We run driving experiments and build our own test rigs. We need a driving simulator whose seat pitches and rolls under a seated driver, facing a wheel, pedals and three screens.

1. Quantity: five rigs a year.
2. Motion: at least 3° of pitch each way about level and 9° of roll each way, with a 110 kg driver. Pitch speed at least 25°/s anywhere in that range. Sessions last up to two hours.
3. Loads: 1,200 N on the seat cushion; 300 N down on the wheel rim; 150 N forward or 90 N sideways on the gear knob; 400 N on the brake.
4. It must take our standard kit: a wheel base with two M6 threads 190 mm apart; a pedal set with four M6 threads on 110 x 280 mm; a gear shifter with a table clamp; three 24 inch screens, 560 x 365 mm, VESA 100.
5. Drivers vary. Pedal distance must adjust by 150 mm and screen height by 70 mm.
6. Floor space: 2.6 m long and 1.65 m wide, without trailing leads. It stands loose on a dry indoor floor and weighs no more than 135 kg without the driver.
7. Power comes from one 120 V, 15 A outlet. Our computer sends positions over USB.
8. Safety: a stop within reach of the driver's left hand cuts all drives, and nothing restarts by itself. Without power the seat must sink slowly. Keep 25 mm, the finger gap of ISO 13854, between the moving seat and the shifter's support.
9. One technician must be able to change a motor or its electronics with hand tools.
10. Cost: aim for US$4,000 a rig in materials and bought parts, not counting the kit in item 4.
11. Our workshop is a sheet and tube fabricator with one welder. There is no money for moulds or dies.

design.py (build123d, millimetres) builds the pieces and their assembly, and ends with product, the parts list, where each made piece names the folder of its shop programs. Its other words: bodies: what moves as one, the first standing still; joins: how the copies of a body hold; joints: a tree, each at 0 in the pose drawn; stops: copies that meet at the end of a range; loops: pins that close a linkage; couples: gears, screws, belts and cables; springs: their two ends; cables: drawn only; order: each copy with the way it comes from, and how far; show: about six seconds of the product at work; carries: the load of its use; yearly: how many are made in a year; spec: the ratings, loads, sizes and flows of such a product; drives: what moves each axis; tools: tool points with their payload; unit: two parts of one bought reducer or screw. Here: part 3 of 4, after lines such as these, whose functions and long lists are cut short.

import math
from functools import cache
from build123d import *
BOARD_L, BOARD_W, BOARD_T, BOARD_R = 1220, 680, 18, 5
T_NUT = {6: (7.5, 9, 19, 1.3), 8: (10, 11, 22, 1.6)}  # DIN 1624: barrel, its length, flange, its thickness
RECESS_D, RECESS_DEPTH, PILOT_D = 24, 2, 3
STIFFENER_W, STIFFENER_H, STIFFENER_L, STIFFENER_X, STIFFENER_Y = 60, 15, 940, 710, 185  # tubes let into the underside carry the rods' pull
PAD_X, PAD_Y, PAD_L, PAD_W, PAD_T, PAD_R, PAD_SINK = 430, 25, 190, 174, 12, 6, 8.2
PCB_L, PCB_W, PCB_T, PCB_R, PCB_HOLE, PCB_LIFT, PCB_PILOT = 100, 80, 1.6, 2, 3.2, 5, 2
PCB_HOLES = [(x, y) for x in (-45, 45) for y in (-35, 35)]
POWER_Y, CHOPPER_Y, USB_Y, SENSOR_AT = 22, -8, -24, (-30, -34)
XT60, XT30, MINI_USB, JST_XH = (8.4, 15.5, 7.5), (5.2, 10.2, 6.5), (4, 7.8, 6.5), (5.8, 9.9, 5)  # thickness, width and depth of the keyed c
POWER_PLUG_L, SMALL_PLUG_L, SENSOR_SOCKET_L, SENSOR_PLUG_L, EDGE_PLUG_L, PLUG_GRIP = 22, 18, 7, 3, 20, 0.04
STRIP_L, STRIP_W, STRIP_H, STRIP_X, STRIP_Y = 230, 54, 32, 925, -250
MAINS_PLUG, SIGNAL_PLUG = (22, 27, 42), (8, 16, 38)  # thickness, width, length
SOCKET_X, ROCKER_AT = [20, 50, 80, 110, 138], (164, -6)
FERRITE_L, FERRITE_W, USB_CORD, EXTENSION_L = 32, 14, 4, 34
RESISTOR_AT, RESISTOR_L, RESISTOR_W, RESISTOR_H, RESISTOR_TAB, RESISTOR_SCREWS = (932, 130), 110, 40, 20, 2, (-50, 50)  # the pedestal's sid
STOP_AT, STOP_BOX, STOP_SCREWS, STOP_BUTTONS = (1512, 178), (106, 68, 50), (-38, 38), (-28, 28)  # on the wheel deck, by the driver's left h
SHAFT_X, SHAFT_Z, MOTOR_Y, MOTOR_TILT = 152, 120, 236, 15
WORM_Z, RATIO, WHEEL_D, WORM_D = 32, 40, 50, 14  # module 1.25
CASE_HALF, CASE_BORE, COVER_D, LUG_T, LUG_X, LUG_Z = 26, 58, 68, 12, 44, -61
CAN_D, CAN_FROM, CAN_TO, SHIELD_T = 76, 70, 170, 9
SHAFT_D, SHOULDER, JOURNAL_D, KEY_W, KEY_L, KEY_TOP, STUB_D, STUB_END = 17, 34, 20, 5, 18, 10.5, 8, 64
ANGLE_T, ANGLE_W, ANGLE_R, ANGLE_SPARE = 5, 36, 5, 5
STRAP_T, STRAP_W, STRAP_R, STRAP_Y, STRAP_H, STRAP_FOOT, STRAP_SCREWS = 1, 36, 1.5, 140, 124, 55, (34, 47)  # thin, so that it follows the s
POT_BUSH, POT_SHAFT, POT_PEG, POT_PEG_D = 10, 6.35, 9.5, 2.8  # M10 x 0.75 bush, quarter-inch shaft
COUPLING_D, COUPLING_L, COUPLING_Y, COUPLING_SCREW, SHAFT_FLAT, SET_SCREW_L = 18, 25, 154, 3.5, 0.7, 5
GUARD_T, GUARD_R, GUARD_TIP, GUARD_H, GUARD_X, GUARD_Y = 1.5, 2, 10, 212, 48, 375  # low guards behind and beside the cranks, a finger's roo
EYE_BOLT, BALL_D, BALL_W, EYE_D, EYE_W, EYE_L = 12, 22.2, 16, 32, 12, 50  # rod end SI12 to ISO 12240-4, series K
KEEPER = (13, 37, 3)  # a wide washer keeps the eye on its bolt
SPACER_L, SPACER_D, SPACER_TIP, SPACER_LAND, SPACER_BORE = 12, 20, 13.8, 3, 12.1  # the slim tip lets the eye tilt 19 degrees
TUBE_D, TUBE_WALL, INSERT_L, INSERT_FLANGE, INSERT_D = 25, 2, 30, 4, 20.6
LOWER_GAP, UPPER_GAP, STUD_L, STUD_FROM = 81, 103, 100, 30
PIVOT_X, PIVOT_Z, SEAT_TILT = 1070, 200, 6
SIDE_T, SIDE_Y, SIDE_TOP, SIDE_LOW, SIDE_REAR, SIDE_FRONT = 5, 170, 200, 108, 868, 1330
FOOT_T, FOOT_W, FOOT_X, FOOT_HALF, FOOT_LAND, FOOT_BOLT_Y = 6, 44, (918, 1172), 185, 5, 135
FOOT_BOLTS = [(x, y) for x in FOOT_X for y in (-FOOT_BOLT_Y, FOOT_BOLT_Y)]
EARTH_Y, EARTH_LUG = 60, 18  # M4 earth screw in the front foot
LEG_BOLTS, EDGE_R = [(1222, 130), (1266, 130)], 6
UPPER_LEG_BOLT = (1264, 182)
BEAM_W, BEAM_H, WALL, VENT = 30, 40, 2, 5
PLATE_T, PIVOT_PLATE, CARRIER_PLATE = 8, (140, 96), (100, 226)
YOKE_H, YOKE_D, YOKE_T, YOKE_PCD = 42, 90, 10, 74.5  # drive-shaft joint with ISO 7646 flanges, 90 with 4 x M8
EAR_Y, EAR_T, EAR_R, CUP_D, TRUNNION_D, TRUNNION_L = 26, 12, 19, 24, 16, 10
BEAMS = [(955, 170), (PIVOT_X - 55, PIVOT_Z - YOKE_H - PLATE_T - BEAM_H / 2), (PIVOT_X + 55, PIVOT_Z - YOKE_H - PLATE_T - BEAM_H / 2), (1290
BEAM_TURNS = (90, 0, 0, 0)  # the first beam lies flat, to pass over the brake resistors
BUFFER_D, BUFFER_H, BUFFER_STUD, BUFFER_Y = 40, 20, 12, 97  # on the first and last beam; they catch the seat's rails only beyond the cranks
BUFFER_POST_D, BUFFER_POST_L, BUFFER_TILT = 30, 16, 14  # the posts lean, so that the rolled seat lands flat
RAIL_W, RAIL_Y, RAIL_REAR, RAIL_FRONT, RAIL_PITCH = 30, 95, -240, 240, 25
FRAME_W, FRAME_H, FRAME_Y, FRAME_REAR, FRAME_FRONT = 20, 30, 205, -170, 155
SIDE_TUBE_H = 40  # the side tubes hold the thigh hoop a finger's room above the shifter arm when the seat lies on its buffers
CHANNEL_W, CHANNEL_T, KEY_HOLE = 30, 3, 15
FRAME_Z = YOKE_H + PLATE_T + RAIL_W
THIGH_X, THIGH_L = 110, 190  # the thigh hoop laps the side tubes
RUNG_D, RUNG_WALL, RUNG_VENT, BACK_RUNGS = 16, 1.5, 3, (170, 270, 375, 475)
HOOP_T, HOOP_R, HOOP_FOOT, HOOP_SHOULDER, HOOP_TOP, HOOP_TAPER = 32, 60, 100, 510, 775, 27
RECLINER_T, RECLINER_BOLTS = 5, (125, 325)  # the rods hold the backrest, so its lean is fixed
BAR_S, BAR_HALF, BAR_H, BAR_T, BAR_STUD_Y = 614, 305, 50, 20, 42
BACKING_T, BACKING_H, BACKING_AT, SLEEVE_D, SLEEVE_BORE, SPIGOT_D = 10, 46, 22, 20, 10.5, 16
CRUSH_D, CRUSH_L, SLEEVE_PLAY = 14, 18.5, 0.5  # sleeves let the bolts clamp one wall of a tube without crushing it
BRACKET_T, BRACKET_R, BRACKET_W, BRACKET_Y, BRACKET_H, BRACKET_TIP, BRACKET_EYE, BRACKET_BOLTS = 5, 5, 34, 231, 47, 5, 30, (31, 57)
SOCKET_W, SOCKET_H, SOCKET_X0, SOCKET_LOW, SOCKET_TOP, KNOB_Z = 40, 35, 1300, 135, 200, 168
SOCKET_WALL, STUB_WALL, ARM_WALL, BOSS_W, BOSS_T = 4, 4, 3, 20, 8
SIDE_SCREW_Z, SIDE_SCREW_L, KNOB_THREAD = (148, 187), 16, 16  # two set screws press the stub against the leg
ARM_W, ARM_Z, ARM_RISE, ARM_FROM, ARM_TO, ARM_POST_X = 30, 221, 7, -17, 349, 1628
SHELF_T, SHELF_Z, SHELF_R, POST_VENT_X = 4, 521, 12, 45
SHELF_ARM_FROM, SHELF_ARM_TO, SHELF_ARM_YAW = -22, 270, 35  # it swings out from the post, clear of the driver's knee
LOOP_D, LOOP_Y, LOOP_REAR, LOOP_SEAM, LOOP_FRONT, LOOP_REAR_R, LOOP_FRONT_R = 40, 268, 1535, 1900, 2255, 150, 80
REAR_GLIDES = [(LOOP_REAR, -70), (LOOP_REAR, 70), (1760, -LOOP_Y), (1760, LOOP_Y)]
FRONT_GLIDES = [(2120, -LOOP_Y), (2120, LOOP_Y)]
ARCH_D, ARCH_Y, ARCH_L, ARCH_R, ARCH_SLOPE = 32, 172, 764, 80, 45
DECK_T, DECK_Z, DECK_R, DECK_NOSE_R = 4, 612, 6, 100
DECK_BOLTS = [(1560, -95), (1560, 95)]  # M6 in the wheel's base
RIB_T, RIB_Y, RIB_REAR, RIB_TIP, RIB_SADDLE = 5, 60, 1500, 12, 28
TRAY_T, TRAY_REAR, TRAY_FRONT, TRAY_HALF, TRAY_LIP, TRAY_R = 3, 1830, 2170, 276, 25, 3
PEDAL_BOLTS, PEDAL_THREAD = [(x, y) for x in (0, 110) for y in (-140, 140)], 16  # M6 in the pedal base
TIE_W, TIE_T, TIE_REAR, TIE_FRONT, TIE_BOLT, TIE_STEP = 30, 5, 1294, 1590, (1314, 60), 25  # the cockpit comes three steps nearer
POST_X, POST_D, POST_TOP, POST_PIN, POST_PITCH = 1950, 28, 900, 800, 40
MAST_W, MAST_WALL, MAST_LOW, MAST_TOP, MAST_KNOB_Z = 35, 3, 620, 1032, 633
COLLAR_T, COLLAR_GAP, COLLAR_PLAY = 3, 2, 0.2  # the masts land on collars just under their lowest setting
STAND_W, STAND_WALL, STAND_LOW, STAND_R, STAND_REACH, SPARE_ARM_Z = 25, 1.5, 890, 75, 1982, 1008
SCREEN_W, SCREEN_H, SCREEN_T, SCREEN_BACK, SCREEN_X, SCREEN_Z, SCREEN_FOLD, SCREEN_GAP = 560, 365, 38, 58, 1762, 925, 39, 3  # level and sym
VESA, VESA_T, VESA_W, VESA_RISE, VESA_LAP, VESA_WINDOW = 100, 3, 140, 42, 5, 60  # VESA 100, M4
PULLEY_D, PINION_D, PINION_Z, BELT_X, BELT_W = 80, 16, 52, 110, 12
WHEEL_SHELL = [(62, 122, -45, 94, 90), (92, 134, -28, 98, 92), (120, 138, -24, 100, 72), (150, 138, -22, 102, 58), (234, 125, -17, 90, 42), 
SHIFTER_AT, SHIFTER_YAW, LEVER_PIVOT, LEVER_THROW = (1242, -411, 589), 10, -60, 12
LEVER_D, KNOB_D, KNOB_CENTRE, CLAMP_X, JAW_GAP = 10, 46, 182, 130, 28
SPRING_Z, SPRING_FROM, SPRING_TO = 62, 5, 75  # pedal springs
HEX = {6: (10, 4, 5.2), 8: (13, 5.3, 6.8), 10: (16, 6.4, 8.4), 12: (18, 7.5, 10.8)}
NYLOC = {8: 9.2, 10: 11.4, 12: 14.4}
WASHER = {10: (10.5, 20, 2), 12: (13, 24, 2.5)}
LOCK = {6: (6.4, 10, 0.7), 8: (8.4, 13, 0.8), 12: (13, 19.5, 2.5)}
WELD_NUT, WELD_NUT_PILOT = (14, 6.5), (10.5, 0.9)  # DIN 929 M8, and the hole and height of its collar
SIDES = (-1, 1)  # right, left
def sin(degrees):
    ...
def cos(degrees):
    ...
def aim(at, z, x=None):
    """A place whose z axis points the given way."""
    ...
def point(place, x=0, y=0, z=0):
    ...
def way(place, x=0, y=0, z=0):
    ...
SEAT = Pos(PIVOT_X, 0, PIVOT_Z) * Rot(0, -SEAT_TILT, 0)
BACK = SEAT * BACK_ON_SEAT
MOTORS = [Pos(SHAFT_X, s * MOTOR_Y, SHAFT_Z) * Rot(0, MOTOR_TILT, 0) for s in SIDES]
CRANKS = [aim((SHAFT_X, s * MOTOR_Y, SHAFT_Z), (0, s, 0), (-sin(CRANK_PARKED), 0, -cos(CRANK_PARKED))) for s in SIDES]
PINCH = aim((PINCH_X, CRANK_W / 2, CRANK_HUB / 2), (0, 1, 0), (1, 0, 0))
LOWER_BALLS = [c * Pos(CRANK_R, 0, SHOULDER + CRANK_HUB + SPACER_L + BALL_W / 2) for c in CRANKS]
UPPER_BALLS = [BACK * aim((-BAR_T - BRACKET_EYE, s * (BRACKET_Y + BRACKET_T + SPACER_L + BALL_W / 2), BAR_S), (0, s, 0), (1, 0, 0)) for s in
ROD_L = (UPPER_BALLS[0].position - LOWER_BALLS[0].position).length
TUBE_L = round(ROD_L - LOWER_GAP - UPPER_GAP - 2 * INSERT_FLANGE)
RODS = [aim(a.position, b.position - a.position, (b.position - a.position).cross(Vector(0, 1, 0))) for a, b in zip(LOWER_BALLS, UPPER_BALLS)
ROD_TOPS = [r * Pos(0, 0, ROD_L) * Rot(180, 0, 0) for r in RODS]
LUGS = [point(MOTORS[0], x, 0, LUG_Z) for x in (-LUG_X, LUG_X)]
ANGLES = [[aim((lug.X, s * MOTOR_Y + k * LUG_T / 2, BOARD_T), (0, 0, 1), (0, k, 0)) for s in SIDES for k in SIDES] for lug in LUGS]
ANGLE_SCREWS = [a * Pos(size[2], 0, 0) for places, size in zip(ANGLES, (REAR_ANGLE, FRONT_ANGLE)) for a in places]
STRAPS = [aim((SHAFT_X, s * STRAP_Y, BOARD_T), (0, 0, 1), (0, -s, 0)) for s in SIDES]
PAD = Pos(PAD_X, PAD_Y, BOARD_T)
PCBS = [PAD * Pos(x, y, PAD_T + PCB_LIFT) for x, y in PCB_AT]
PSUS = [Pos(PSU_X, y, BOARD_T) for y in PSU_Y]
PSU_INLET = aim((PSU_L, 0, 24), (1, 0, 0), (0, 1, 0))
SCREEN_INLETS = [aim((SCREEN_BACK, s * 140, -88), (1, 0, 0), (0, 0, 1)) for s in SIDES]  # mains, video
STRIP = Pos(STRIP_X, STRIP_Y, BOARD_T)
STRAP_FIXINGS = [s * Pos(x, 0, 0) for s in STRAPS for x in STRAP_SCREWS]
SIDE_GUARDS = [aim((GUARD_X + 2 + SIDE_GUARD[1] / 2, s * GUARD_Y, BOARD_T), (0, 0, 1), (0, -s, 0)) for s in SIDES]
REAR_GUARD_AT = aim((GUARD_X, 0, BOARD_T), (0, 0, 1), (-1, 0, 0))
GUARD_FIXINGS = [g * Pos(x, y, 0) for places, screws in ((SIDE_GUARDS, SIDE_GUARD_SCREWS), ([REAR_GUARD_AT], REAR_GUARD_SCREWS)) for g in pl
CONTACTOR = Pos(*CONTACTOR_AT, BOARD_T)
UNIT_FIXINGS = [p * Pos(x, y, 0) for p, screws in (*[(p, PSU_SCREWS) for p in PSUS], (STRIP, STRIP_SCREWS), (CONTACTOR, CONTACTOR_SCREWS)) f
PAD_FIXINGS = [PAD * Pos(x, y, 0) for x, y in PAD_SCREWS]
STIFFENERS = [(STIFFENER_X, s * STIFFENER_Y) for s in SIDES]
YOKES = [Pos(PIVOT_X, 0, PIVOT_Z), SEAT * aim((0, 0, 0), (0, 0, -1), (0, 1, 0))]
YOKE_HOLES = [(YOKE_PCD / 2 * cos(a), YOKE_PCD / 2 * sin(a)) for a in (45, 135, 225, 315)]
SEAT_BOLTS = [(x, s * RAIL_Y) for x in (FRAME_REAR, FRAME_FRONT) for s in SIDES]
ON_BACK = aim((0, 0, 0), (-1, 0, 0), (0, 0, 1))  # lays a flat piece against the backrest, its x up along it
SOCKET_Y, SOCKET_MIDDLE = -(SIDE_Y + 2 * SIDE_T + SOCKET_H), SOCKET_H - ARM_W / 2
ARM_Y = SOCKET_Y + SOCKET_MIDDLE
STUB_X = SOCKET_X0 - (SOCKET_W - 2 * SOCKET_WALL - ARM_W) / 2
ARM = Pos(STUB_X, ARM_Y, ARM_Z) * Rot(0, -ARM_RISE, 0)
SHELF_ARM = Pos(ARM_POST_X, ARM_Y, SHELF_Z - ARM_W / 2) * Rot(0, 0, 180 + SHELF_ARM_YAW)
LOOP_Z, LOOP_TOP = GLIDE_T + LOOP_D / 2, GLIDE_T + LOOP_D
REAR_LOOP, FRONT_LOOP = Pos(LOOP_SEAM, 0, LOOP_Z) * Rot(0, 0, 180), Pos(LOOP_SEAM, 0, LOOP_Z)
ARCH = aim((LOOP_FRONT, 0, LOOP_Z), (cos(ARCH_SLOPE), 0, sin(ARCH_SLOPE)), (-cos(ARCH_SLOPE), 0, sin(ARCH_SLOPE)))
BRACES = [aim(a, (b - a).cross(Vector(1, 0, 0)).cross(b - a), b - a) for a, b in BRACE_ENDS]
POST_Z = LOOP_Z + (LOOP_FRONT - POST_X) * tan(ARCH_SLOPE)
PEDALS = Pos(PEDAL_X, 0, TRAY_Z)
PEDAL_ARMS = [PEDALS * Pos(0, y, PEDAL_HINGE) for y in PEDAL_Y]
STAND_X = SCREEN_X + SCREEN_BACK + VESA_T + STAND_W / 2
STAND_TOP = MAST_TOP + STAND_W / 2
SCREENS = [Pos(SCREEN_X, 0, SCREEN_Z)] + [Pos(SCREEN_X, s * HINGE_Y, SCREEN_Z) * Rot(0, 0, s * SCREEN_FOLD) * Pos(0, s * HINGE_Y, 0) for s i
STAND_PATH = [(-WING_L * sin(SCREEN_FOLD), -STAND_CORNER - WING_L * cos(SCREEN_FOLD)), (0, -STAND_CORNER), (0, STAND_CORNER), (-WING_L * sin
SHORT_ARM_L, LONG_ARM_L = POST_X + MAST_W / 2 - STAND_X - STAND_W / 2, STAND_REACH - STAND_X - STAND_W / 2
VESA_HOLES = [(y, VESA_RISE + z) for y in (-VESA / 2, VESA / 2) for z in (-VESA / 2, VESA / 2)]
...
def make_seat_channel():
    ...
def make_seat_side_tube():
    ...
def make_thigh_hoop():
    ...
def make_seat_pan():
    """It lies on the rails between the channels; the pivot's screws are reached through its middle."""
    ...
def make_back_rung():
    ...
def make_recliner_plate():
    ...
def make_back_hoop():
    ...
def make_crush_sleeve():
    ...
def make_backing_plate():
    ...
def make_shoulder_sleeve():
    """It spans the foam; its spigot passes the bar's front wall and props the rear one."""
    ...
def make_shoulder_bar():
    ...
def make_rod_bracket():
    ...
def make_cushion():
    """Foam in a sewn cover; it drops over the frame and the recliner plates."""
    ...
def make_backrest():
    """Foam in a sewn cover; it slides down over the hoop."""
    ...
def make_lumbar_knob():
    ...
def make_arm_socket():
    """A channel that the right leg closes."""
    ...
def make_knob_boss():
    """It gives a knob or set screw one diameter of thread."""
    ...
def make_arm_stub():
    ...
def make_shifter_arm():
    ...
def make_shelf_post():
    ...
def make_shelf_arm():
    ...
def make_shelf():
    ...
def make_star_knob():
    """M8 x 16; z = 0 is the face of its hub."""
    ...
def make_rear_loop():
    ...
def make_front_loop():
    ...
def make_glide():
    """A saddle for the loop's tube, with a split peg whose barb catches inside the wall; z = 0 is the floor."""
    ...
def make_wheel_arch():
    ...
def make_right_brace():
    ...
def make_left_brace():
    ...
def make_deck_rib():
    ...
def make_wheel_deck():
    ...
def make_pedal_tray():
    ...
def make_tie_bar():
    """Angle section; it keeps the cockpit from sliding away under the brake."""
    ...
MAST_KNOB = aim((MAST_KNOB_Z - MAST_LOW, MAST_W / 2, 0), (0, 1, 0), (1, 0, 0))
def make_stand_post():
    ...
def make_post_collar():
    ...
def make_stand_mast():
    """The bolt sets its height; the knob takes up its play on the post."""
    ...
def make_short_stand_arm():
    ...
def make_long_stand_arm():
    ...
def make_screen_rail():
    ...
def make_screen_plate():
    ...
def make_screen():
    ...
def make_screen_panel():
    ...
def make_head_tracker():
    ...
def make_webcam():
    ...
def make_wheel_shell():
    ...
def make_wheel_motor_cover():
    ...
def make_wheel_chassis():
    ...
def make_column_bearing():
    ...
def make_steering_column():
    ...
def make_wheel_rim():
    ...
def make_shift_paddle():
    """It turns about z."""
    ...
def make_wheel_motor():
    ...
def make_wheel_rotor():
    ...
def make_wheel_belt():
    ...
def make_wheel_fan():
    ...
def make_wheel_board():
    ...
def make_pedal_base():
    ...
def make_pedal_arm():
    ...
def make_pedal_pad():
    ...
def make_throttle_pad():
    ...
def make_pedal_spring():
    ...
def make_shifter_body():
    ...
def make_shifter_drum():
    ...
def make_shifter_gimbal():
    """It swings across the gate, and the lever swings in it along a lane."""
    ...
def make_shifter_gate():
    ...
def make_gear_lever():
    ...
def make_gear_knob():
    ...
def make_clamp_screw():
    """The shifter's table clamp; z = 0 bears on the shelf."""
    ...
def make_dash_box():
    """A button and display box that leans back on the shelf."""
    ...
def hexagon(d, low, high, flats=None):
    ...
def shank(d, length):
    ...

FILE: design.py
@cache
def make_hex_bolt(d, length):
    with BuildPart() as p:
        add(hexagon(d, 0, HEX[d][1]))
        add(turned([*shank(d, length), (0, 0)]))
    return p.part


def socket_screw(d, length, head, key, depth):
    with BuildPart() as p:
        add(turned([*shank(d, length), *head, (0, head[-1][1])]))
        with BuildSketch(Plane.XY.offset(head[-1][1])):
            RegularPolygon(key / 2, 6, major_radius=False)
        extrude(amount=-depth, mode=Mode.SUBTRACT)
    return p.part


@cache
def make_cap_screw(d, length):
    r, key = {4: (3.5, 3), 8: (6.5, 6)}[d]
    return socket_screw(d, length, [(r, 0), (r, 0.9 * d), (0.9 * r, d)], key, 0.55 * d)


@cache
def make_button_screw(length):
    return socket_screw(6, length, [(5.25, 0), (5.25, 0.5), (4.75, 1.3), (3.7, 2.5), (2.5, 3.3)], 4, 2)


@cache
def make_set_screw(d, length):
    with BuildPart() as p:
        add(turned([*shank(d, length), (0, 0)]))
        with BuildSketch():
            RegularPolygon(d / 4, 6, major_radius=False)
        extrude(amount=-d / 2, mode=Mode.SUBTRACT)
    return p.part


def recessed_screw(profile, top):
    with BuildPart() as p:
        add(turned(profile))
        with BuildSketch(Plane.XY.offset(top)):
            Rectangle(3.2, 0.8)
            Rectangle(0.8, 3.2)
        extrude(amount=-1.4, mode=Mode.SUBTRACT)
    return p.part


@cache
def make_pan_screw(d, length):
    return recessed_screw([(0, -length), (0.1 * d, -length), (d / 2, 0.8 * d - length), (d / 2, 0), (0.95 * d, 0), (0.95 * d, 0.48 * d), (0.62 * d, 0.83 * d), (0, 0.83 * d)], 0.83 * d)


@cache
def make_wood_screw(length):
    return recessed_screw([(0, -length), (0.15, -length), (2, 4.8 - length), (2, -2), (4, 0), (0, 0)], 0)


@cache
def make_nut(d, flats=None, height=None):
    with BuildPart() as p:
        add(hexagon(d, 0, height or HEX[d][2], flats))
        Hole(d / 2)
    return p.part


@cache
def make_weld_nut():
    hole, height = WELD_NUT_PILOT
    with BuildPart() as p:
        add(make_nut(8, *WELD_NUT))
        extrude(ring(hole - 0.1, 8), -height)
    return p.part


@cache
def make_lock_nut(d):
    with BuildPart() as p:
        add(hexagon(d, 0, HEX[d][2]))
        add(turned([(0, HEX[d][2]), (0.47 * HEX[d][0], HEX[d][2]), (0.4 * HEX[d][0], NYLOC[d]), (0, NYLOC[d])]))
        Hole(d / 2)
    return p.part


@cache
def make_washer(bore, d, t):
    with BuildPart() as p:
        extrude(ring(d, bore), t)
    return p.part


@cache
def make_stud(d, length):
    return turned([*shank(d, length), (0, 0)])


@cache
def make_t_nut(d):
    barrel, length, flange, t = T_NUT[d]
    return turned([(d / 2, -t), (flange / 2, -t), (flange / 2, 0), (barrel / 2, 0), (barrel / 2, length), (d / 2, length)])


# ---- Places of the copies
FLIP, ACROSS, ALONG_X = Rot(180, 0, 0), Rot(0, 0, 90), Rot(0, 90, 0)
STANDING = aim((0, 0, 0), (1, 0, 0), (0, 0, 1))  # stands a tube up, its z forward
BALLS = LOWER_BALLS + UPPER_BALLS
ROD_ENDS = RODS + ROD_TOPS
INSERT_AT = [LOWER_GAP] * 2 + [ROD_L - LOWER_GAP - 2 * INSERT_FLANGE - TUBE_L] * 2
WORMS = [m * Pos(0, 0, WORM_Z) for m in MOTORS]
GEAR_FACES = [m * Rot(s * 90, 0, 0) for m in MOTORS for s in SIDES]
POTS = [aim((SHAFT_X, s * (STRAP_Y - STRAP_T), SHAFT_Z), (0, s, 0), (0, 0, -1)) for s in SIDES]
COUPLINGS = [c * Pos(0, 0, COUPLING_Y - MOTOR_Y) for c in CRANKS]
LUG_BOLTS = [aim((lug.X, s * (MOTOR_Y + LUG_T / 2 + ANGLE_T), lug.Z), (0, s, 0)) for lug in LUGS for s in SIDES]
BRACKETS = [BACK * aim((-BAR_T, s * BRACKET_Y, BAR_S), (-1, 0, 0), (0, s, 0)) for s in SIDES]
BRACKET_SCREWS = [b * Pos(x, 0, BRACKET_T) for b in BRACKETS for x in BRACKET_BOLTS]
BAR_STUDS = [BACK * aim((0, s * BAR_STUD_Y, BAR_S), (-1, 0, 0)) for s in SIDES]
RECLINER_SCREWS = [BACK * aim((HOOP_T, s * (FRAME_Y + FRAME_W / 2 + RECLINER_T), along), (0, s, 0)) for s in SIDES for along in RECLINER_BOLTS]
LEG_SCREWS = [aim((x, s * (SIDE_Y + 2 * SIDE_T), z), (0, s, 0)) for s in SIDES for x, z in LEG_BOLTS]
UPPER_LEG_SCREWS = [aim((UPPER_LEG_BOLT[0], s * (SIDE_Y + 2 * SIDE_T), UPPER_LEG_BOLT[1]), (0, s, 0)) for s in SIDES]
TIE_SCREW = aim((TIE_BOLT[0], SIDE_Y + 2 * SIDE_T + TIE_T, TIE_BOLT[1]), (0, 1, 0), (1, 0, 0))
ANGLE_HEADS = [s * Pos(0, 0, ANGLE_T) for s in ANGLE_SCREWS]
PINCH_HEADS = [c * Pos(0, 0, SHOULDER) * PINCH for c in CRANKS]
PIN_HEADS = [b * Pos(0, 0, BALL_W / 2 + SPACER_L) for b in LOWER_BALLS]
FOOT_HEADS = [Pos(x, y, BOARD_T + FOOT_T) for x, y in FOOT_BOLTS]
YOKE_HEADS = [yoke * Pos(x, y, -YOKE_H - PLATE_T) * FLIP for yoke in YOKES for x, y in YOKE_HOLES]
BEAM_TOPS = [(x, z + (BEAM_W if turn else BEAM_H) / 2) for (x, z), turn in zip(BEAMS, BEAM_TURNS)]
BUFFERS = [Pos(x, s * BUFFER_Y, z) * Rot(0, 0, 90 - s * 90) * Rot(-BUFFER_TILT, 0, 0) * Pos(0, 0, BUFFER_POST_L) for x, z in BEAM_TOPS[::3] for s in SIDES]
RESISTORS = [aim((RESISTOR_AT[0], s * SIDE_Y, RESISTOR_AT[1]), (0, -s, 0), (1, 0, 0)) for s in SIDES]
RESISTOR_HEADS = [r * Pos(x, 0, RESISTOR_TAB) for r in RESISTORS for x in RESISTOR_SCREWS]
SEAT_HEADS = [SEAT * Pos(x, y, FRAME_Z - WALL) * FLIP for x, y in SEAT_BOLTS]
CRUSH_SLEEVES = [b * FLIP * Pos(0, 0, t + WALL) for screws, t in ((RECLINER_SCREWS, RECLINER_T), (BRACKET_SCREWS, BRACKET_T)) for b in screws]
GLIDES = [Pos(x, y, 0) * Rot(0, 0, 90 if x == LOOP_REAR else 0) for x, y in REAR_GLIDES + FRONT_GLIDES]
MAST_PINS = [aim((POST_X + MAST_W / 2, s * ARCH_Y, POST_PIN), (1, 0, 0)) for s in SIDES]
MASTS = [Pos(POST_X, s * ARCH_Y, MAST_LOW) * Rot(0, 0, 90 + s * 90) * STANDING for s in SIDES]
KNOB = aim((SOCKET_X0 + SOCKET_W / 2, ARM_Y, KNOB_Z), (1, 0, 0), (0, 1, 0))
SIDE_BOSSES = [aim((STUB_X, SOCKET_Y, z), (0, -1, 0), (1, 0, 0)) for z in SIDE_SCREW_Z]
MAST_BOSSES = [m * MAST_KNOB for m in MASTS]
STAND_ARM_X, BESIDE_MAST = STAND_X + STAND_W / 2, ARCH_Y + (MAST_W + STAND_W) / 2
PLUG_X, LYING = 2165, aim((0, 0, 0), (-1, 0, 0), (0, 0, 1))  # the leads end in plugs on the floor
SIGNAL_PLUGS = [Pos(x, y, SIGNAL_PLUG[0] / 2) * LYING for x, y in [(PLUG_X - 14 * k, -430 - 24 * k) for k in range(4)] + [(2435, -60 + 24 * k) for k in range(7)]] + [s * SCREEN_INLETS[1] for s in SCREENS]
MAINS_PLUGS = [Pos(x, y, MAINS_PLUG[0] / 2) * LYING for x, y in [(PLUG_X - 55, -560)] + [(2435, -220 + 36 * k) for k in range(3)]] + [STRIP * Pos(SOCKET_X[3], 0, STRIP_H)]
APPLIANCE_PLUGS = [p * PSU_INLET for p in PSUS] + [s * SCREEN_INLETS[0] for s in SCREENS] + [ADAPTER * ADAPTER_INLET]
FERRITE = Pos(543, 8, BOARD_T + FERRITE_W / 2) * Rot(0, 0, -65)
EXTENSION = Pos(768, -167, BOARD_T + SIGNAL_PLUG[0] / 2) * Rot(0, 0, 168) * LYING
TURNED_ROUND = Rot(0, 180, 0)


def mouths(end, y, connector):
    """Where a connector's halves meet at one end of each controller; z points to the plug."""
    return [b * aim((end * PCB_L / 2, y, PCB_T + connector[0] / 2), (end, 0, 0), (0, 0, 1)) for b in PCBS]


MOUTHS = {"Supply": mouths(1, POWER_Y, XT60), "Motor": mouths(-1, POWER_Y, XT60), "Chopper": mouths(1, CHOPPER_Y, XT30), "USB": mouths(1, USB_Y, MINI_USB),
          "Sensor": [b * Pos(*SENSOR_AT, PCB_T + SENSOR_SOCKET_L) * ACROSS for b in PCBS]}


def tube_ends(place, *ends):
    """The cut ends of a tube that lies along x: the first given faces forward, a second one back."""
    return [place * aim((x, 0, 0), (out, 0, 0), (0, 1, 0)) for x, out in zip(ends, (1, -1))]


EARTH = Pos(FOOT_X[1], EARTH_Y, BOARD_T + FOOT_T) * Rot(0, 0, 180)
RAILS = [SEAT * Pos(0, s * RAIL_Y, FRAME_Z - RAIL_W / 2) for s in SIDES]
SHOULDER_BAR = BACK * Pos(-BAR_T / 2, 0, BAR_S) * ON_BACK * ACROSS
TOP_ARMS = [Pos(STAND_ARM_X, s * ARCH_Y, STAND_TOP) for s in SIDES]
SPARE_ARMS = [Pos(STAND_REACH - SHORT_ARM_L, s * BESIDE_MAST, SPARE_ARM_Z) for s in SIDES]
LONG_ARMS = [Pos(STAND_ARM_X, s * BESIDE_MAST, STAND_LOW) for s in SIDES]
SCREEN_RAILS = [Pos(STAND_X, 0, z) for z in (STAND_LOW, STAND_TOP)]
LARGE_PLUGS = [e for r in RAILS for e in tube_ends(r, RAIL_FRONT, RAIL_REAR)] + tube_ends(SHELF_ARM, SHELF_ARM_TO, SHELF_ARM_FROM)
ARM_PLUGS = tube_ends(ARM, ARM_TO, ARM_FROM)
SMALL_PLUGS = ([e for arms, *ends in ((TOP_ARMS, SHORT_ARM_L), (SPARE_ARMS, SHORT_ARM_L, 0), (LONG_ARMS, LONG_ARM_L)) for a in arms for e in tube_ends(a, *ends)]
               + [r * aim(end, (-sin(SCREEN_FOLD), s * cos(SCREEN_FOLD), 0), (0, 0, 1)) for r in SCREEN_RAILS for s, end in zip(SIDES, STAND_PATH[::3])])
SIDE_TUBES = [SEAT * Pos(0, s * FRAME_Y, FRAME_Z + SIDE_TUBE_H / 2) for s in SIDES]
FRAME_PLUGS = [e for t in SIDE_TUBES for e in tube_ends(t, FRAME_FRONT + CHANNEL_W / 2)]
BAR_PLUGS = tube_ends(SHOULDER_BAR, BAR_HALF, -BAR_HALF)
REMOTE = Pos(1102, -376, 0) * Rot(0, 0, -4)

if __name__ == "__main__":
    assembly = Compound(children=[
        Location() * make_baseboard(),  # Baseboard-1
        *[Pos(x, y, STIFFENER_H / 2) * make_board_stiffener() for x, y in STIFFENERS],  # Board stiffener
        *[s * Pos(0, 0, RECESS_DEPTH - BOARD_T) * make_t_nut(6) for s in ANGLE_SCREWS],  # T-nut M6
        *[Pos(x, y, RECESS_DEPTH) * make_t_nut(8) for x, y in FOOT_BOLTS],  # T-nut M8
        *[a * make_rear_angle() for a in ANGLES[0]],  # Rear angle
        *[a * make_front_angle() for a in ANGLES[1]],  # Front angle
        *[h * make_washer(*LOCK[6]) for h in ANGLE_HEADS],  # Safety washer M6
        *[h * make_washer(*LOCK[8]) for h in YOKE_HEADS + FOOT_HEADS + SEAT_HEADS + PINCH_HEADS],  # Safety washer M8
        *[h * Pos(0, 0, LOCK[6][2]) * make_button_screw(20) for h in ANGLE_HEADS],  # Angle screw
        *[b * make_hex_bolt(8, 35) for b in LUG_BOLTS],  # Lug bolt
        *[b * FLIP * Pos(0, 0, LUG_T + 2 * ANGLE_T) * make_lock_nut(8) for b in LUG_BOLTS],  # Lug nut
        *[m * make_gear_case() for m in MOTORS],  # Gear case
        *[f * make_gear_cover() for f in GEAR_FACES],  # Gear cover
        *[f * Pos(0, 0, 12) * make_output_bearing() for f in GEAR_FACES],  # Output bearing
        *[f * Pos(0, 0, 24.5) * make_shaft_seal() for f in GEAR_FACES],  # Shaft seal
        *[c * make_worm_wheel() for c in CRANKS],  # Worm wheel
        *[c * make_output_shaft() for c in CRANKS],  # Output shaft
        *[m * make_drive_shield() for m in MOTORS],  # Drive shield
        *[m * make_motor_can() for m in MOTORS],  # Motor can
        *[w * Rot(a, 0, 0) * make_magnet() for w in WORMS for a in (90, 270)],  # Magnet
        *[m * make_brush_shield() for m in MOTORS],  # Brush shield
        *[m * make_brush_holder() for m in MOTORS],  # Brush holder
        *[w * Pos(x, 0, 0) * ALONG_X * make_armature_bearing() for w in WORMS for x in (-44, CAN_FROM - SHIELD_T, CAN_TO - 1)],  # Armature bearing
        *[w * make_armature() for w in WORMS],  # Armature
        *[w * make_armature_winding() for w in WORMS],  # Armature winding
        *[c * Pos(0, 0, SHOULDER) * make_crank_key() for c in CRANKS],  # Crank key
        *[c * Pos(0, 0, SHOULDER) * make_crank() for c in CRANKS],  # Crank
        *[h * Pos(0, 0, LOCK[8][2]) * make_cap_screw(8, 30) for h in PINCH_HEADS],  # Crank screw
        *[s * make_sensor_strap() for s in STRAPS],  # Sensor strap
        *[s * Pos(0, 0, STRAP_T) * make_pan_screw(4.2, 16) for s in STRAP_FIXINGS],  # Strap screw
        *[g * make_side_guard() for g in SIDE_GUARDS],  # Side guard
        REAR_GUARD_AT * make_rear_guard(),  # Rear guard-1
        *[g * Pos(0, 0, GUARD_T) * make_pan_screw(4.2, 16) for g in GUARD_FIXINGS],  # Guard screw
        *[p * make_sensor() for p in POTS],  # Sensor
        *[c * Pos(0, 0, STRAP_Y - STRAP_T - MOTOR_Y) * make_sensor_shaft() for c in CRANKS],  # Sensor shaft
        *[p * Pos(0, 0, STRAP_T) * make_nut(10, height=5) for p in POTS],  # Sensor nut
        *[c * make_coupling() for c in COUPLINGS],  # Coupling
        *[c * aim((SHAFT_FLAT - d / 2 - SET_SCREW_L, 0, z), (-1, 0, 0)) * make_set_screw(4, SET_SCREW_L) for c in COUPLINGS for d, z in ((POT_SHAFT, COUPLING_SCREW), (STUB_D, COUPLING_L - COUPLING_SCREW))],  # Set screw
        *[b * make_rod_end_ball() for b in BALLS],  # Rod end ball
        *[r * make_rod_end() for r in ROD_ENDS],  # Rod end
        *[b * Pos(0, 0, -BALL_W / 2 - SPACER_L) * make_cone_spacer() for b in BALLS],  # Cone spacer
        *[b * Pos(0, 0, BALL_W / 2 + SPACER_L) * FLIP * make_cone_spacer() for b in BALLS],  # Cone spacer
        *[h * make_washer(*LOCK[12]) for h in PIN_HEADS],  # Crank pin washer
        *[h * Pos(0, 0, LOCK[12][2]) * make_hex_bolt(12, 55) for h in PIN_HEADS],  # Crank pin bolt
        *[b * Pos(0, 0, BALL_W / 2 + SPACER_L) * make_washer(*KEEPER) for b in UPPER_BALLS],  # Keeper washer
        *[b * Pos(0, 0, BALL_W / 2 + SPACER_L + KEEPER[2]) * make_hex_bolt(12, 70) for b in UPPER_BALLS],  # Shoulder pin bolt
        *[b * FLIP * Pos(0, 0, BALL_W / 2 + SPACER_L + BRACKET_T) * make_washer(*WASHER[12]) for b in UPPER_BALLS],  # Shoulder pin washer
        *[b * FLIP * Pos(0, 0, BALL_W / 2 + SPACER_L + BRACKET_T + WASHER[12][2]) * make_lock_nut(12) for b in UPPER_BALLS],  # Shoulder pin nut
        *[r * Pos(0, 0, LOWER_GAP + INSERT_FLANGE) * make_pushrod_tube() for r in RODS],  # Pushrod tube
        *[r * Pos(0, 0, z) * make_tube_insert() for r, z in zip(ROD_ENDS, INSERT_AT)],  # Tube insert
        *[r * Pos(0, 0, STUD_FROM + STUD_L) * make_stud(12, STUD_L) for r in ROD_ENDS],  # Rod stud
        *[r * Pos(0, 0, z - HEX[12][2]) * make_nut(12) for r, z in zip(ROD_ENDS, INSERT_AT)],  # Jam nut
        *[r * Pos(0, 0, EYE_L) * make_nut(12) for r in ROD_ENDS],  # Jam nut
        *[Pos(0, y, 0) * UPRIGHT * make_pedestal_side() for y in (-SIDE_Y, SIDE_Y + SIDE_T)],  # Pedestal side
        *[Pos(x, 0, z) * ACROSS * Rot(turn, 0, 0) * make_pedestal_beam() for (x, z), turn in zip(BEAMS, BEAM_TURNS)],  # Pedestal beam
        *[Pos(x, 0, BOARD_T) * make_pedestal_foot() for x in FOOT_X],  # Pedestal foot
        *[h * Pos(0, 0, LOCK[8][2]) * make_hex_bolt(8, 22) for h in FOOT_HEADS],  # Foot bolt
        EARTH * make_washer(4.3, 8, 0.5),  # Earth lock washer-1
        EARTH * Pos(0, 0, 0.5) * make_earth_lug(),  # Earth lug-1
        EARTH * Pos(0, 0, 1.3) * make_cap_screw(4, 6),  # Earth screw-1
        Pos(PIVOT_X, 0, PIVOT_Z - YOKE_H - PLATE_T) * make_pivot_plate(),  # Pivot plate-1
        *[b * aim((0, 0, 0), (-1, 0, 0), (0, 0, -1)) * make_buffer_post() for b in BUFFERS],  # Buffer post
        *[b * make_buffer() for b in BUFFERS],  # Buffer
        *[r * make_brake_resistor() for r in RESISTORS],  # Brake resistor
        *[h * make_cap_screw(4, 6) for h in RESISTOR_HEADS],  # Resistor screw
        *[Pos(0, y, 0) * UPRIGHT * make_front_leg() for y in (-SIDE_Y - SIDE_T, SIDE_Y + 2 * SIDE_T)],  # Front leg
        *[b * make_hex_bolt(8, 22) for b in LEG_SCREWS + [TIE_SCREW]],  # Leg bolt
        *[b * make_hex_bolt(8, 22) for b in UPPER_LEG_SCREWS],  # Upper leg bolt
        *[b * FLIP * Pos(0, 0, 2 * SIDE_T) * make_lock_nut(8) for b in LEG_SCREWS + UPPER_LEG_SCREWS],  # Leg nut
        TIE_SCREW * FLIP * Pos(0, 0, SIDE_T + TIE_T) * make_lock_nut(8),  # Leg nut-7
        *[yoke * make_flange_yoke() for yoke in YOKES],  # Flange yoke
        *[yoke * aim((0, s * EAR_Y, 0), (0, s, 0)) * make_needle_cup() for yoke in YOKES for s in SIDES],  # Needle cup
        SEAT * make_joint_cross(),  # Joint cross-1
        *[h * Pos(0, 0, LOCK[8][2]) * make_cap_screw(8, 20) for h in YOKE_HEADS],  # Yoke screw
        SEAT * Pos(0, 0, YOKE_H) * make_carrier_plate(),  # Carrier plate-1
        *[r * make_carrier_rail() for r in RAILS],  # Carrier rail
        *[SEAT * Pos(x, 0, FRAME_Z) * ACROSS * make_seat_channel() for x in (FRAME_REAR, FRAME_FRONT)],  # Seat channel
        *[t * make_seat_side_tube() for t in SIDE_TUBES],  # Seat side tube
        SEAT * Pos(THIGH_X, 0, FRAME_Z + SIDE_TUBE_H + FRAME_H / 2) * make_thigh_hoop(),  # Thigh hoop-1
        *[SEAT * Pos(x, y, FRAME_Z + CHANNEL_T) * make_weld_nut() for x, y in SEAT_BOLTS],  # Weld nut
        *[h * Pos(0, 0, LOCK[8][2]) * make_cap_screw(8, 16) for h in SEAT_HEADS],  # Seat bolt
        SEAT * Pos(0, 0, FRAME_Z) * make_seat_pan(),  # Seat pan-1
        *[BACK * Pos(HOOP_T, 0, s) * ON_BACK * ACROSS * make_back_rung() for s in BACK_RUNGS],  # Back rung
        *[SEAT * Pos(0, y, 0) * UPRIGHT * make_recliner_plate() for y in (-FRAME_Y - FRAME_W / 2, FRAME_Y + FRAME_W / 2 + RECLINER_T)],  # Recliner plate
        *[b * make_hex_bolt(8, 40) for b in RECLINER_SCREWS],  # Recliner bolt
        *[s * make_crush_sleeve() for s in CRUSH_SLEEVES],  # Crush sleeve
        *[s * Pos(0, 0, CRUSH_L) * make_lock_nut(8) for s in CRUSH_SLEEVES[:4]],  # Recliner nut
        BACK * Pos(HOOP_T, 0, 0) * ON_BACK * make_back_hoop(),  # Back hoop-1

        BACK * Pos(BACKING_AT + BACKING_T, 0, 0) * ON_BACK * make_backing_plate(),  # Backing plate-1
        SEAT * make_cushion(),  # Cushion-1
        BACK * make_backrest(),  # Backrest-1
        SEAT * aim((-232, 0, 222), (-1, 0, 0)) * make_lumbar_knob(),  # Lumbar knob-1
        *[s * Pos(0, 0, -BACKING_AT) * make_shoulder_sleeve() for s in BAR_STUDS],  # Shoulder sleeve
        *[s * Pos(0, 0, 80 - BACKING_AT - BACKING_T) * make_stud(10, 80) for s in BAR_STUDS],  # Shoulder stud
        SHOULDER_BAR * make_shoulder_bar(),  # Shoulder bar-1
        *[s * Pos(0, 0, BAR_T) * make_washer(*WASHER[10]) for s in BAR_STUDS],  # Shoulder washer
        *[s * Pos(0, 0, BAR_T + WASHER[10][2]) * make_lock_nut(10) for s in BAR_STUDS],  # Shoulder nut
        *[b * make_rod_bracket() for b in BRACKETS],  # Rod bracket
        *[b * make_hex_bolt(8, 40) for b in BRACKET_SCREWS],  # Bracket bolt
        *[s * Pos(0, 0, CRUSH_L) * make_lock_nut(8) for s in CRUSH_SLEEVES[4:]],  # Bracket nut
        PAD * make_controller_pad(),  # Controller pad-1
        *[s * Pos(0, 0, PAD_T) * make_wood_screw(25) for s in PAD_FIXINGS],  # Pad screw
        *[b * make_controller() for b in PCBS],  # Controller
        *[b * Pos(x, y, -PCB_LIFT) * make_board_spacer() for b in PCBS for x, y in PCB_HOLES],  # Board spacer
        *[b * Pos(x, y, PCB_T) * make_pan_screw(2.9, 16) for b in PCBS for x, y in PCB_HOLES],  # Controller screw
        *[m * TURNED_ROUND * make_shroud(XT60, 16) for m in MOUTHS["Supply"]],  # Supply socket
        *[m * make_nose(XT60, POWER_PLUG_L) for m in MOUTHS["Supply"]],  # Supply plug
        *[m * TURNED_ROUND * make_nose(XT60, 8) for m in MOUTHS["Motor"]],  # Motor socket
        *[m * make_shroud(XT60, POWER_PLUG_L) for m in MOUTHS["Motor"]],  # Motor plug
        *[m * TURNED_ROUND * make_nose(XT30, 7) for m in MOUTHS["Chopper"]],  # Chopper socket
        *[m * make_shroud(XT30, SMALL_PLUG_L) for m in MOUTHS["Chopper"]],  # Chopper plug
        *[m * TURNED_ROUND * make_shroud(MINI_USB, 9) for m in MOUTHS["USB"]],  # USB socket
        *[m * make_nose(MINI_USB, SMALL_PLUG_L) for m in MOUTHS["USB"]],  # USB plug
        *[m * TURNED_ROUND * make_shroud(JST_XH, SENSOR_SOCKET_L) for m in MOUTHS["Sensor"]],  # Sensor socket
        *[m * make_nose(JST_XH, SENSOR_PLUG_L) for m in MOUTHS["Sensor"]],  # Sensor plug
        FERRITE * make_ferrite(),  # Ferrite-1
        EXTENSION * make_extension_socket(),  # Extension socket-1
        EXTENSION * make_signal_plug(),  # Extension plug-1
        *[p * make_power_supply() for p in PSUS],  # Power supply
        *[p * make_edge_plug() for p in PSUS],  # Edge plug
        STRIP * make_power_strip(),  # Power strip-1
        STRIP * Pos(*ROCKER_AT, STRIP_H - 2) * make_strip_switch(),  # Strip switch-1
        *[s * Pos(0, 0, 2) * make_pan_screw(4.2, 16) for s in UNIT_FIXINGS],  # Unit screw
        STOP * make_stop_box(),  # Stop box-1
        STOP * Pos(STOP_BUTTONS[0], 0, STOP_BOX[2]) * make_stop_button(),  # Stop button-1
        STOP * Pos(STOP_BUTTONS[1], 0, STOP_BOX[2]) * make_start_button(),  # Start button-1
        *[STOP * Pos(x, 0, -DECK_T) * FLIP * make_cap_screw(4, 10) for x in STOP_SCREWS],  # Stop screw
        CONTACTOR * make_contactor_box(),  # Contactor box-1
        ADAPTER * make_wheel_adapter(),  # Wheel adapter-1
        aim((SOCKET_X0, SOCKET_Y, SOCKET_LOW), (0, 1, 0), (0, 0, 1)) * make_arm_socket(),  # Arm socket-1
        *[b * make_knob_boss() for b in (KNOB, *SIDE_BOSSES, *MAST_BOSSES)],  # Knob boss
        Pos(STUB_X + ARM_W / 2 + KNOB_THREAD, ARM_Y, KNOB_Z) * ALONG_X * make_star_knob(),  # Star knob-1
        *[b * Pos(0, 0, (POST_D - MAST_W) / 2 + KNOB_THREAD) * make_star_knob() for b in MAST_BOSSES],  # Star knob
        *[b * Pos(0, 0, ARM_W - SOCKET_H + SIDE_SCREW_L) * make_set_screw(8, SIDE_SCREW_L) for b in SIDE_BOSSES],  # Side screw
        aim((STUB_X, ARM_Y, SOCKET_LOW), (0, 1, 0), (0, 0, 1)) * make_arm_stub(),  # Arm stub-1
        ARM * make_shifter_arm(),  # Shifter arm-1
        aim((ARM_POST_X, ARM_Y, SHELF_Z - ARM_W), (0, 1, 0), (0, 0, -1)) * make_shelf_post(),  # Shelf post-1
        SHELF_ARM * make_shelf_arm(),  # Shelf arm-1
        Pos(0, 0, SHELF_Z) * make_shelf(),  # Shelf-1
        SHIFTER * make_shifter_body(),  # Shifter body-1
        SHIFTER * make_shifter_drum(),  # Shifter drum-1
        SHIFTER * make_shifter_gate(),  # Shifter gate-1
        SHIFTER * Pos(0, 0, LEVER_PIVOT) * make_shifter_gimbal(),  # Shifter gimbal-1
        SHIFTER * Pos(0, 0, LEVER_PIVOT) * make_gear_lever(),  # Gear lever-1
        SHIFTER * Pos(0, 0, LEVER_PIVOT + KNOB_CENTRE) * make_gear_knob(),  # Gear knob-1
        SHIFTER * Pos(CLAMP_X, 0, -SHELF_DROP - SHELF_T) * make_clamp_screw(),  # Clamp screw-1
        DASH * make_dash_box(),  # Dash box-1
        *[f * FLIP * make_cap_screw(4, 10) for f in DASH_FIXINGS],  # Dash screw
        REAR_LOOP * make_rear_loop(),  # Rear loop-1
        FRONT_LOOP * make_front_loop(),  # Front loop-1
        *[g * make_glide() for g in GLIDES],  # Glide
        ARCH * make_wheel_arch(),  # Wheel arch-1
        BRACES[0] * make_right_brace(),  # Right brace-1
        BRACES[1] * make_left_brace(),  # Left brace-1
        *[Pos(0, s * RIB_Y + RIB_T / 2, 0) * UPRIGHT * make_deck_rib() for s in SIDES],  # Deck rib
        Pos(0, 0, DECK_Z) * make_wheel_deck(),  # Wheel deck-1
        Pos(TRAY_FRONT, 0, LOOP_TOP) * Rot(0, 0, 180) * make_pedal_tray(),  # Pedal tray-1
        Pos(TIE_REAR, SIDE_Y + 2 * SIDE_T, LOOP_TOP) * make_tie_bar(),  # Tie bar-1
        *[aim((POST_X, s * ARCH_Y, POST_Z), (-1, 0, 0), (0, 0, 1)) * make_stand_post() for s in SIDES],  # Stand post
        *[Pos(POST_X, s * ARCH_Y, MAST_LOW - POST_PITCH - COLLAR_GAP - COLLAR_T) * make_post_collar() for s in SIDES],  # Post collar
        *[m * make_stand_mast() for m in MASTS],  # Stand mast
        *[p * make_hex_bolt(8, 50) for p in MAST_PINS],  # Mast bolt
        *[p * FLIP * Pos(0, 0, MAST_W) * make_lock_nut(8) for p in MAST_PINS],  # Mast nut
        *[a * make_short_stand_arm() for a in TOP_ARMS + SPARE_ARMS],  # Short stand arm
        *[a * make_long_stand_arm() for a in LONG_ARMS],  # Long stand arm
        *[r * make_screen_rail() for r in SCREEN_RAILS],  # Screen rail
        *[s * Pos(SCREEN_BACK, 0, 0) * BEHIND * make_screen_plate() for s in SCREENS],  # Screen plate
        *[s * make_screen() for s in SCREENS],  # Screen
        *[s * make_screen_panel() for s in SCREENS],  # Screen panel
        *[s * Pos(SCREEN_BACK + VESA_T, y, z) * ALONG_X * make_cap_screw(4, 10) for s in SCREENS for y, z in VESA_HOLES],  # Screen screw
        SCREENS[0] * Pos(0, 0, SCREEN_H / 2) * make_head_tracker(),  # Head tracker-1
        SCREENS[1] * Pos(0, 130, SCREEN_H / 2) * make_webcam(),  # Webcam-1
        COLUMN * make_wheel_shell(),  # Wheel shell-1
        COLUMN * make_wheel_motor_cover(),  # Wheel motor cover-1
        COLUMN * make_wheel_chassis(),  # Wheel chassis-1
        *[COLUMN * Pos(x, 0, 0) * ALONG_X * make_column_bearing() for x in (52, 155)],  # Column bearing
        COLUMN * make_steering_column(),  # Steering column-1
        COLUMN * make_wheel_rim(),  # Wheel rim-1
        *[COLUMN * paddle * make_shift_paddle() for paddle in PADDLES],  # Shift paddle
        COLUMN * aim((WHEEL_SHELL[0][0], 68, -85), (-1, 0, 0)) * make_lamp(),  # Wheel lamp-1
        COLUMN * Pos(0, 0, PINION_Z) * make_wheel_motor(),  # Wheel motor-1
        COLUMN * Pos(0, 0, PINION_Z) * make_wheel_rotor(),  # Wheel rotor-1
        COLUMN * make_wheel_belt(),  # Wheel belt-1
        COLUMN * Pos(0, 0, PINION_Z) * make_wheel_fan(),  # Wheel fan-1
        COLUMN * make_wheel_board(),  # Wheel board-1
        *[Pos(x, y, DECK_Z) * FLIP * make_button_screw(16) for x, y in DECK_BOLTS],  # Deck screw
        PEDALS * make_pedal_base(),  # Pedal base-1
        *[a * make_pedal_arm() for a in PEDAL_ARMS],  # Pedal arm
        *[a * make_pedal_pad() for a in PEDAL_ARMS[:2]],  # Pedal pad
        PEDAL_ARMS[2] * make_throttle_pad(),  # Throttle pad-1
        *[a * Pos(SPRING_FROM, 0, SPRING_Z) * ALONG_X * make_pedal_spring() for a in PEDAL_ARMS],  # Pedal spring
        *[PEDALS * Pos(x, y, -TRAY_T) * FLIP * make_button_screw(16) for x, y in PEDAL_BOLTS],  # Pedal screw
        REMOTE * make_remote(),  # Remote-1
        REMOTE * Pos(-21, 0, 22) * make_lamp(),  # Remote lamp-1
        *[p * make_signal_plug() for p in SIGNAL_PLUGS],  # Signal plug
        *[p * make_mains_plug() for p in MAINS_PLUGS],  # Mains plug
        *[p * make_appliance_plug() for p in APPLIANCE_PLUGS],  # Appliance plug
        *[p * make_tube_plug(ARM_W, ARM_W) for p in LARGE_PLUGS],  # Large tube plug
        *[p * make_tube_plug(ARM_W, ARM_W, ARM_WALL) for p in ARM_PLUGS],  # Arm plug
        *[p * make_tube_plug(STAND_W, STAND_W, STAND_WALL) for p in SMALL_PLUGS],  # Small tube plug
        *[p * make_tube_plug(BAR_H, BAR_T) for p in BAR_PLUGS],  # Bar plug
        *[p * make_tube_plug(FRAME_W, SIDE_TUBE_H) for p in FRAME_PLUGS],  # Frame plug
    ])


def many(name, *numbers):
    """The copies with those numbers; one number n stands for 1 to n."""
    return [f"{name}-{k}" for k in (numbers if len(numbers) > 1 else range(1, numbers[0] + 1))]


def each(names, k):
    return [f"{name}-{k}" for name in names]


def made(material, finish):
    return {"material": material, "finish": finish}


def bought(name, finish=None, grams=None, material=None, **more):
    return {key: value for key, value in dict(bought=name, finish=finish, grams=grams, material=material, **more).items() if value is not None}


def thread(d, pitch, start, end, male=False):
    return {"male": male, "d": d, "pitch": pitch, "from": list(start), "to": list(end)}


def put(copies, source=(0, 0, 1), travel=60):
    return {"put": [copies] if isinstance(copies, str) else copies, "from": [round(v, 5) for v in source], "travel": travel}


def group(name, first, *steps):
    return {"group": name, "steps": [{"put": [first] if isinstance(first, str) else first}, *steps]}


def each_way(copies, places, travel, sign=1):
    """One step a copy, each along its own z."""
    return [put(c, way(p, z=sign), travel) for c, p in zip(copies, places)]


def welds(piece, *others):
    return [[piece, other, "weld"] for other in others]


def lead(d, colour, *points, body="base"):
    points = [Vector(p) for p in points]
    ways = [(points[min(k + 1, len(points) - 1)] - p).normalized() + (p - points[max(k - 1, 0)]).normalized() if 0 < k < len(points) - 1 else points[min(k + 1, len(points) - 1)] - points[max(k - 1, 0)] for k, p in enumerate(points)]
    return {"d": d, "finish": f"{colour} plastic", "through": [[body, list(p), list(w.normalized())] for p, w in zip(points, ways)]}


def outlet(place, at, out, reach=14):
    """A cable's first two points: on its terminal, and straight out from it."""
    return [point(place, *at), point(place, *at) + way(place, *out) * reach]


def inlet(place, at, out, reach=14):
    return outlet(place, at, out, reach)[::-1]


def lying(z, *points):
    return [(x, y, z) for x, y in points]


STEEL, BLACK, ZINC, PLASTIC = "mild steel S235", "#17171a paint", "zinc steel", "#141416 plastic"
GEARMOTOR = "DC motor 12 V 250 W 3000 rpm with 40:1 worm gearbox, double shaft"
ROD_END, POT = "rod end SI12 T/K, M12 female", "potentiometer 5 kOhm without end stops, 6.35 shaft"
WHEEL = "force-feedback steering wheel with brushless motor 24 V 65 W and belt drive"
PEDAL_SET, GEAR_SHIFTER = "pedal set, three sprung pedals with sensors", "H-gate shifter with detents and table clamp"
SCREEN, MAINS_STRIP, STOP_SWITCH = "24 inch screen 120 V 30 W, VESA 100", "power strip 120 V 15 A with breaker switch", "push-button station 120 V 6 A: latching emergency stop and start button, with cable gland"
BACK_TRIM, REMOTE_CONTROL = "racing seat backrest, foam in a sewn cover, with lumbar adjuster", "wired remote control, USB 5 V"
CARDAN = "drive-shaft universal joint with two flange yokes 90, tapped 4 x M8, needle bearings"

MADE = {
    "Baseboard": made("plywood", "#0e0d10 paint"), "Controller pad": made("plywood", "#242220 paint"), "Controller": made("FR4", "green"),
    "Rear angle": made(STEEL, ZINC), "Front angle": made(STEEL, ZINC), "Sensor strap": made("galvanised steel DX51D", ZINC),
    "Crank": made("steel C45", ZINC), "Cone spacer": made("alloy steel 42CrMo4", ZINC),  # from bar sold hardened and tempered
    "Pushrod tube": made(STEEL, "#33282a paint"), "Tube insert": made(STEEL, "#33282a paint"), "Shoulder sleeve": made("free-cutting steel 11SMnPb30", ZINC),
    "Crush sleeve": made("free-cutting steel 11SMnPb30", ZINC), "Board stiffener": made(STEEL, ZINC),
    **{name: made(STEEL, BLACK) for name in (
        "Pedestal side", "Pedestal beam", "Pedestal foot", "Pivot plate", "Front leg", "Carrier plate", "Carrier rail", "Seat channel", "Seat side tube", "Thigh hoop", "Seat pan", "Back rung",
        "Recliner plate", "Back hoop", "Backing plate", "Shoulder bar", "Rod bracket", "Arm socket", "Knob boss", "Arm stub", "Shifter arm", "Shelf post", "Shelf arm", "Shelf", "Rear loop", "Front loop",
        "Wheel arch", "Right brace", "Left brace", "Deck rib", "Wheel deck", "Pedal tray", "Tie bar", "Stand post", "Stand mast", "Short stand arm", "Long stand arm",
        "Screen rail", "Screen plate", "Buffer post", "Post collar", "Side guard", "Rear guard")},
}
MADE["Backing plate"]["threads"] = [thread(10, 1.5, (BAR_S, s * BAR_STUD_Y, BACKING_T), (BAR_S, s * BAR_STUD_Y, 0)) for s in SIDES]
MADE["Knob boss"]["threads"] = [thread(8, 1.25, (0, 0, BOSS_T), (0, 0, 0))]
MADE["Pedestal foot"]["threads"] = [thread(4, 0.7, (0, EARTH_Y, FOOT_T), (0, EARTH_Y, 0))]
MADE["Pedestal side"]["threads"] = [thread(4, 0.7, (x, z, SIDE_T), (x, z, 0)) for x, z in RESISTOR_HOLES]
MADE["Buffer post"]["threads"] = [thread(8, 1.25, (0, 0, 0), (BUFFER_POST_L, 0, 0))]
BOUGHT = {
    "T-nut M6": bought("T-nut DIN 1624 M6", ZINC, 4, "steel", threads=[thread(6, 1, (0, 0, T_NUT[6][1]), (0, 0, -T_NUT[6][3]))]),
    "T-nut M8": bought("T-nut DIN 1624 M8", ZINC, 7, "steel", threads=[thread(8, 1.25, (0, 0, T_NUT[8][1]), (0, 0, -T_NUT[8][3]))]),
    "Weld nut": bought("weld nut DIN 929 M8", BLACK, 6, STEEL, threads=[thread(8, 1.25, (0, 0, 0), (0, 0, WELD_NUT[1]))]),
    **{name: bought(size) for name, size in {
        "Angle screw": "ISO7380 M6x20", "Lug bolt": "ISO4017 M8x35", "Lug nut": "ISO7040 M8", "Crank screw": "ISO4762 M8x30", "Strap screw": "TAPPING 4.2x16", "Guard screw": "TAPPING 4.2x16",
        "Sensor nut": "ISO4035 M10x0.75", "Set screw": "ISO4026 M4x5", "Crank pin bolt": "ISO4017 M12x55", "Shoulder pin bolt": "ISO4017 M12x70",
        "Shoulder pin washer": "ISO7089 M12", "Shoulder pin nut": "ISO7040 M12", "Rod stud": "ROD M12x100", "Jam nut": "ISO4032 M12", "Foot bolt": "ISO4017 M8x22",
        "Leg bolt": "ISO4017 M8x22", "Leg nut": "ISO7040 M8", "Side screw": "ISO4026 M8x16", "Yoke screw": "ISO4762 M8x20", "Seat bolt": "ISO4762 M8x16",
        "Recliner nut": "ISO7040 M8", "Shoulder stud": "ROD M10x80", "Shoulder washer": "ISO7089 M10", "Shoulder nut": "ISO7040 M10",
        "Bracket bolt": "ISO4017 M8x40", "Bracket nut": "ISO7040 M8", "Pad screw": "WOOD 4x25", "Controller screw": "TAPPING 2.9x16", "Unit screw": "TAPPING 4.2x16",
        "Stop screw": "ISO4762 M4x10", "Earth screw": "ISO4762 M4x6", "Mast bolt": "ISO4017 M8x50", "Mast nut": "ISO7040 M8", "Screen screw": "ISO4762 M4x10",
        "Deck screw": "ISO7380 M6x16", "Pedal screw": "ISO7380 M6x16", "Resistor screw": "ISO4762 M4x6", "Dash screw": "ISO4762 M4x10"}.items()},
    "Upper leg bolt": bought("ISO4017 M8x22", "blackened steel"),
    "Recliner bolt": bought("hexagon bolt ISO 4014 M8 x 40, 8.8", ZINC, 20, "steel", threads=[thread(8, 1.25, (0, 0, -18), (0, 0, -40), True)]),  # its plain shank bears in plate and tube
    "Safety washer M6": bought("ribbed safety washer DIN 9250 M6", ZINC, 0.3, "steel"), "Safety washer M8": bought("ribbed safety washer DIN 9250 M8", ZINC, 0.5, "steel"),
    "Keeper washer": bought("wide washer ISO 7093 M12", ZINC, 22, "steel"),
    "Crank pin washer": bought("wedge-lock washer pair DIN 25201 M12", ZINC, 3, "steel"), "Glide": bought("saddle glide for round tube 40, barbed peg 6", PLASTIC, 4, "LDPE"),
    "Earth lock washer": bought("toothed lock washer DIN 6797 M4", ZINC, 0.2, "steel"), "Earth lug": bought("crimp ring terminal M4, 1.5 mm2", "copper", 1, "copper"),
    "Crank key": bought("parallel key DIN 6885 B 5 x 5 x 18", "steel", 4, "steel C45"),
    "Board spacer": bought("nylon spacer 6 x 3.2 x 5", PLASTIC, 0.2, "PA6"),
    "Flange yoke": bought(CARDAN, BLACK, 700, "steel C45", threads=[thread(8, 1.25, (x, y, -YOKE_H), (x, y, YOKE_T - YOKE_H)) for x, y in YOKE_HOLES]),
    "Joint cross": bought(CARDAN, "steel", 300, "case-hardening steel 16MnCr5"), "Needle cup": bought(CARDAN, "steel", 25, "bearing steel 100Cr6"),
    "Buffer": bought("rubber buffer 40 x 20, 70 Shore A, with stud M8 x 12", "black rubber", 52, "rubber", threads=[thread(8, 1.25, (0, 0, 0), (0, 0, -BUFFER_STUD), True)]),
    "Star knob": bought("star knob M8 x 16", PLASTIC, 28, threads=[thread(8, 1.25, (0, 0, 0), (0, 0, -KNOB_THREAD), True)]),
    "Rod end": bought(ROD_END, "#b9a66b steel", 85, "steel", threads=[thread(12, 1.75, (0, 0, EYE_L), (0, 0, EYE_L - 22))]),
    "Rod end ball": bought(ROD_END, "chrome", 26, "bearing steel 100Cr6"),
    "Gear case": bought(GEARMOTOR, BLACK, 640, "aluminium A380"), "Gear cover": bought(GEARMOTOR, BLACK, 90, "aluminium A380"),
    "Output bearing": bought(GEARMOTOR, "steel", 69), "Armature bearing": bought(GEARMOTOR, "steel", 12), "Shaft seal": bought(GEARMOTOR, "black rubber", 4),
    "Worm wheel": bought(GEARMOTOR, "phosphor bronze", 240, "phosphor bronze"),
    "Output shaft": bought(GEARMOTOR, "steel", 210, "steel C45"),
    "Drive shield": bought(GEARMOTOR, "aluminium", 90, "aluminium A380"), "Brush shield": bought(GEARMOTOR, "aluminium", 120, "aluminium A380"),
    "Motor can": bought(GEARMOTOR, BLACK, 540, "steel"), "Magnet": bought(GEARMOTOR, "dark grey", 150), "Brush holder": bought(GEARMOTOR, "brown plastic", 30),
    "Armature": bought(GEARMOTOR, "steel", 900, "steel"), "Armature winding": bought(GEARMOTOR, "copper", 300, "copper"),
    "Sensor": bought(POT, "#2456c8 plastic", 16, threads=[thread(10, 0.75, (0, 0, 0), (0, 0, 9), True)]), "Sensor shaft": bought(POT, "steel", 8, "steel"),
    "Coupling": bought("helical beam coupling 18 x 25, bores 6.35 and 8, for M4 set screws", "aluminium", 12, "aluminium",
                       threads=[thread(4, 0.7, (-COUPLING_D / 2, 0, z), (-d / 2, 0, z)) for d, z in ((POT_SHAFT, COUPLING_SCREW), (STUB_D, COUPLING_L - COUPLING_SCREW))]),
    "Cushion": bought("racing seat cushion, foam in a sewn cover", "#1b1a1d fabric", 2300, "foam"),
    "Backrest": bought(BACK_TRIM, "#141316 fabric", 3100, "foam"), "Lumbar knob": bought(BACK_TRIM, "#7a2a20 plastic", 25),
    "Power supply": bought("server power supply 120 V to 12 V 47 A, earthed, with fans and mounting feet", "#8d8f8c steel", 1500),

    "Power strip": bought(MAINS_STRIP, PLASTIC, 350), "Strip switch": bought(MAINS_STRIP, "#ff3a1e plastic", 5),
    "Stop box": bought(STOP_SWITCH, "yellow plastic", 180, threads=[thread(4, 0.7, (x, 0, 0), (x, 0, 9)) for x in STOP_SCREWS]), "Stop button": bought(STOP_SWITCH, "red plastic", 20),
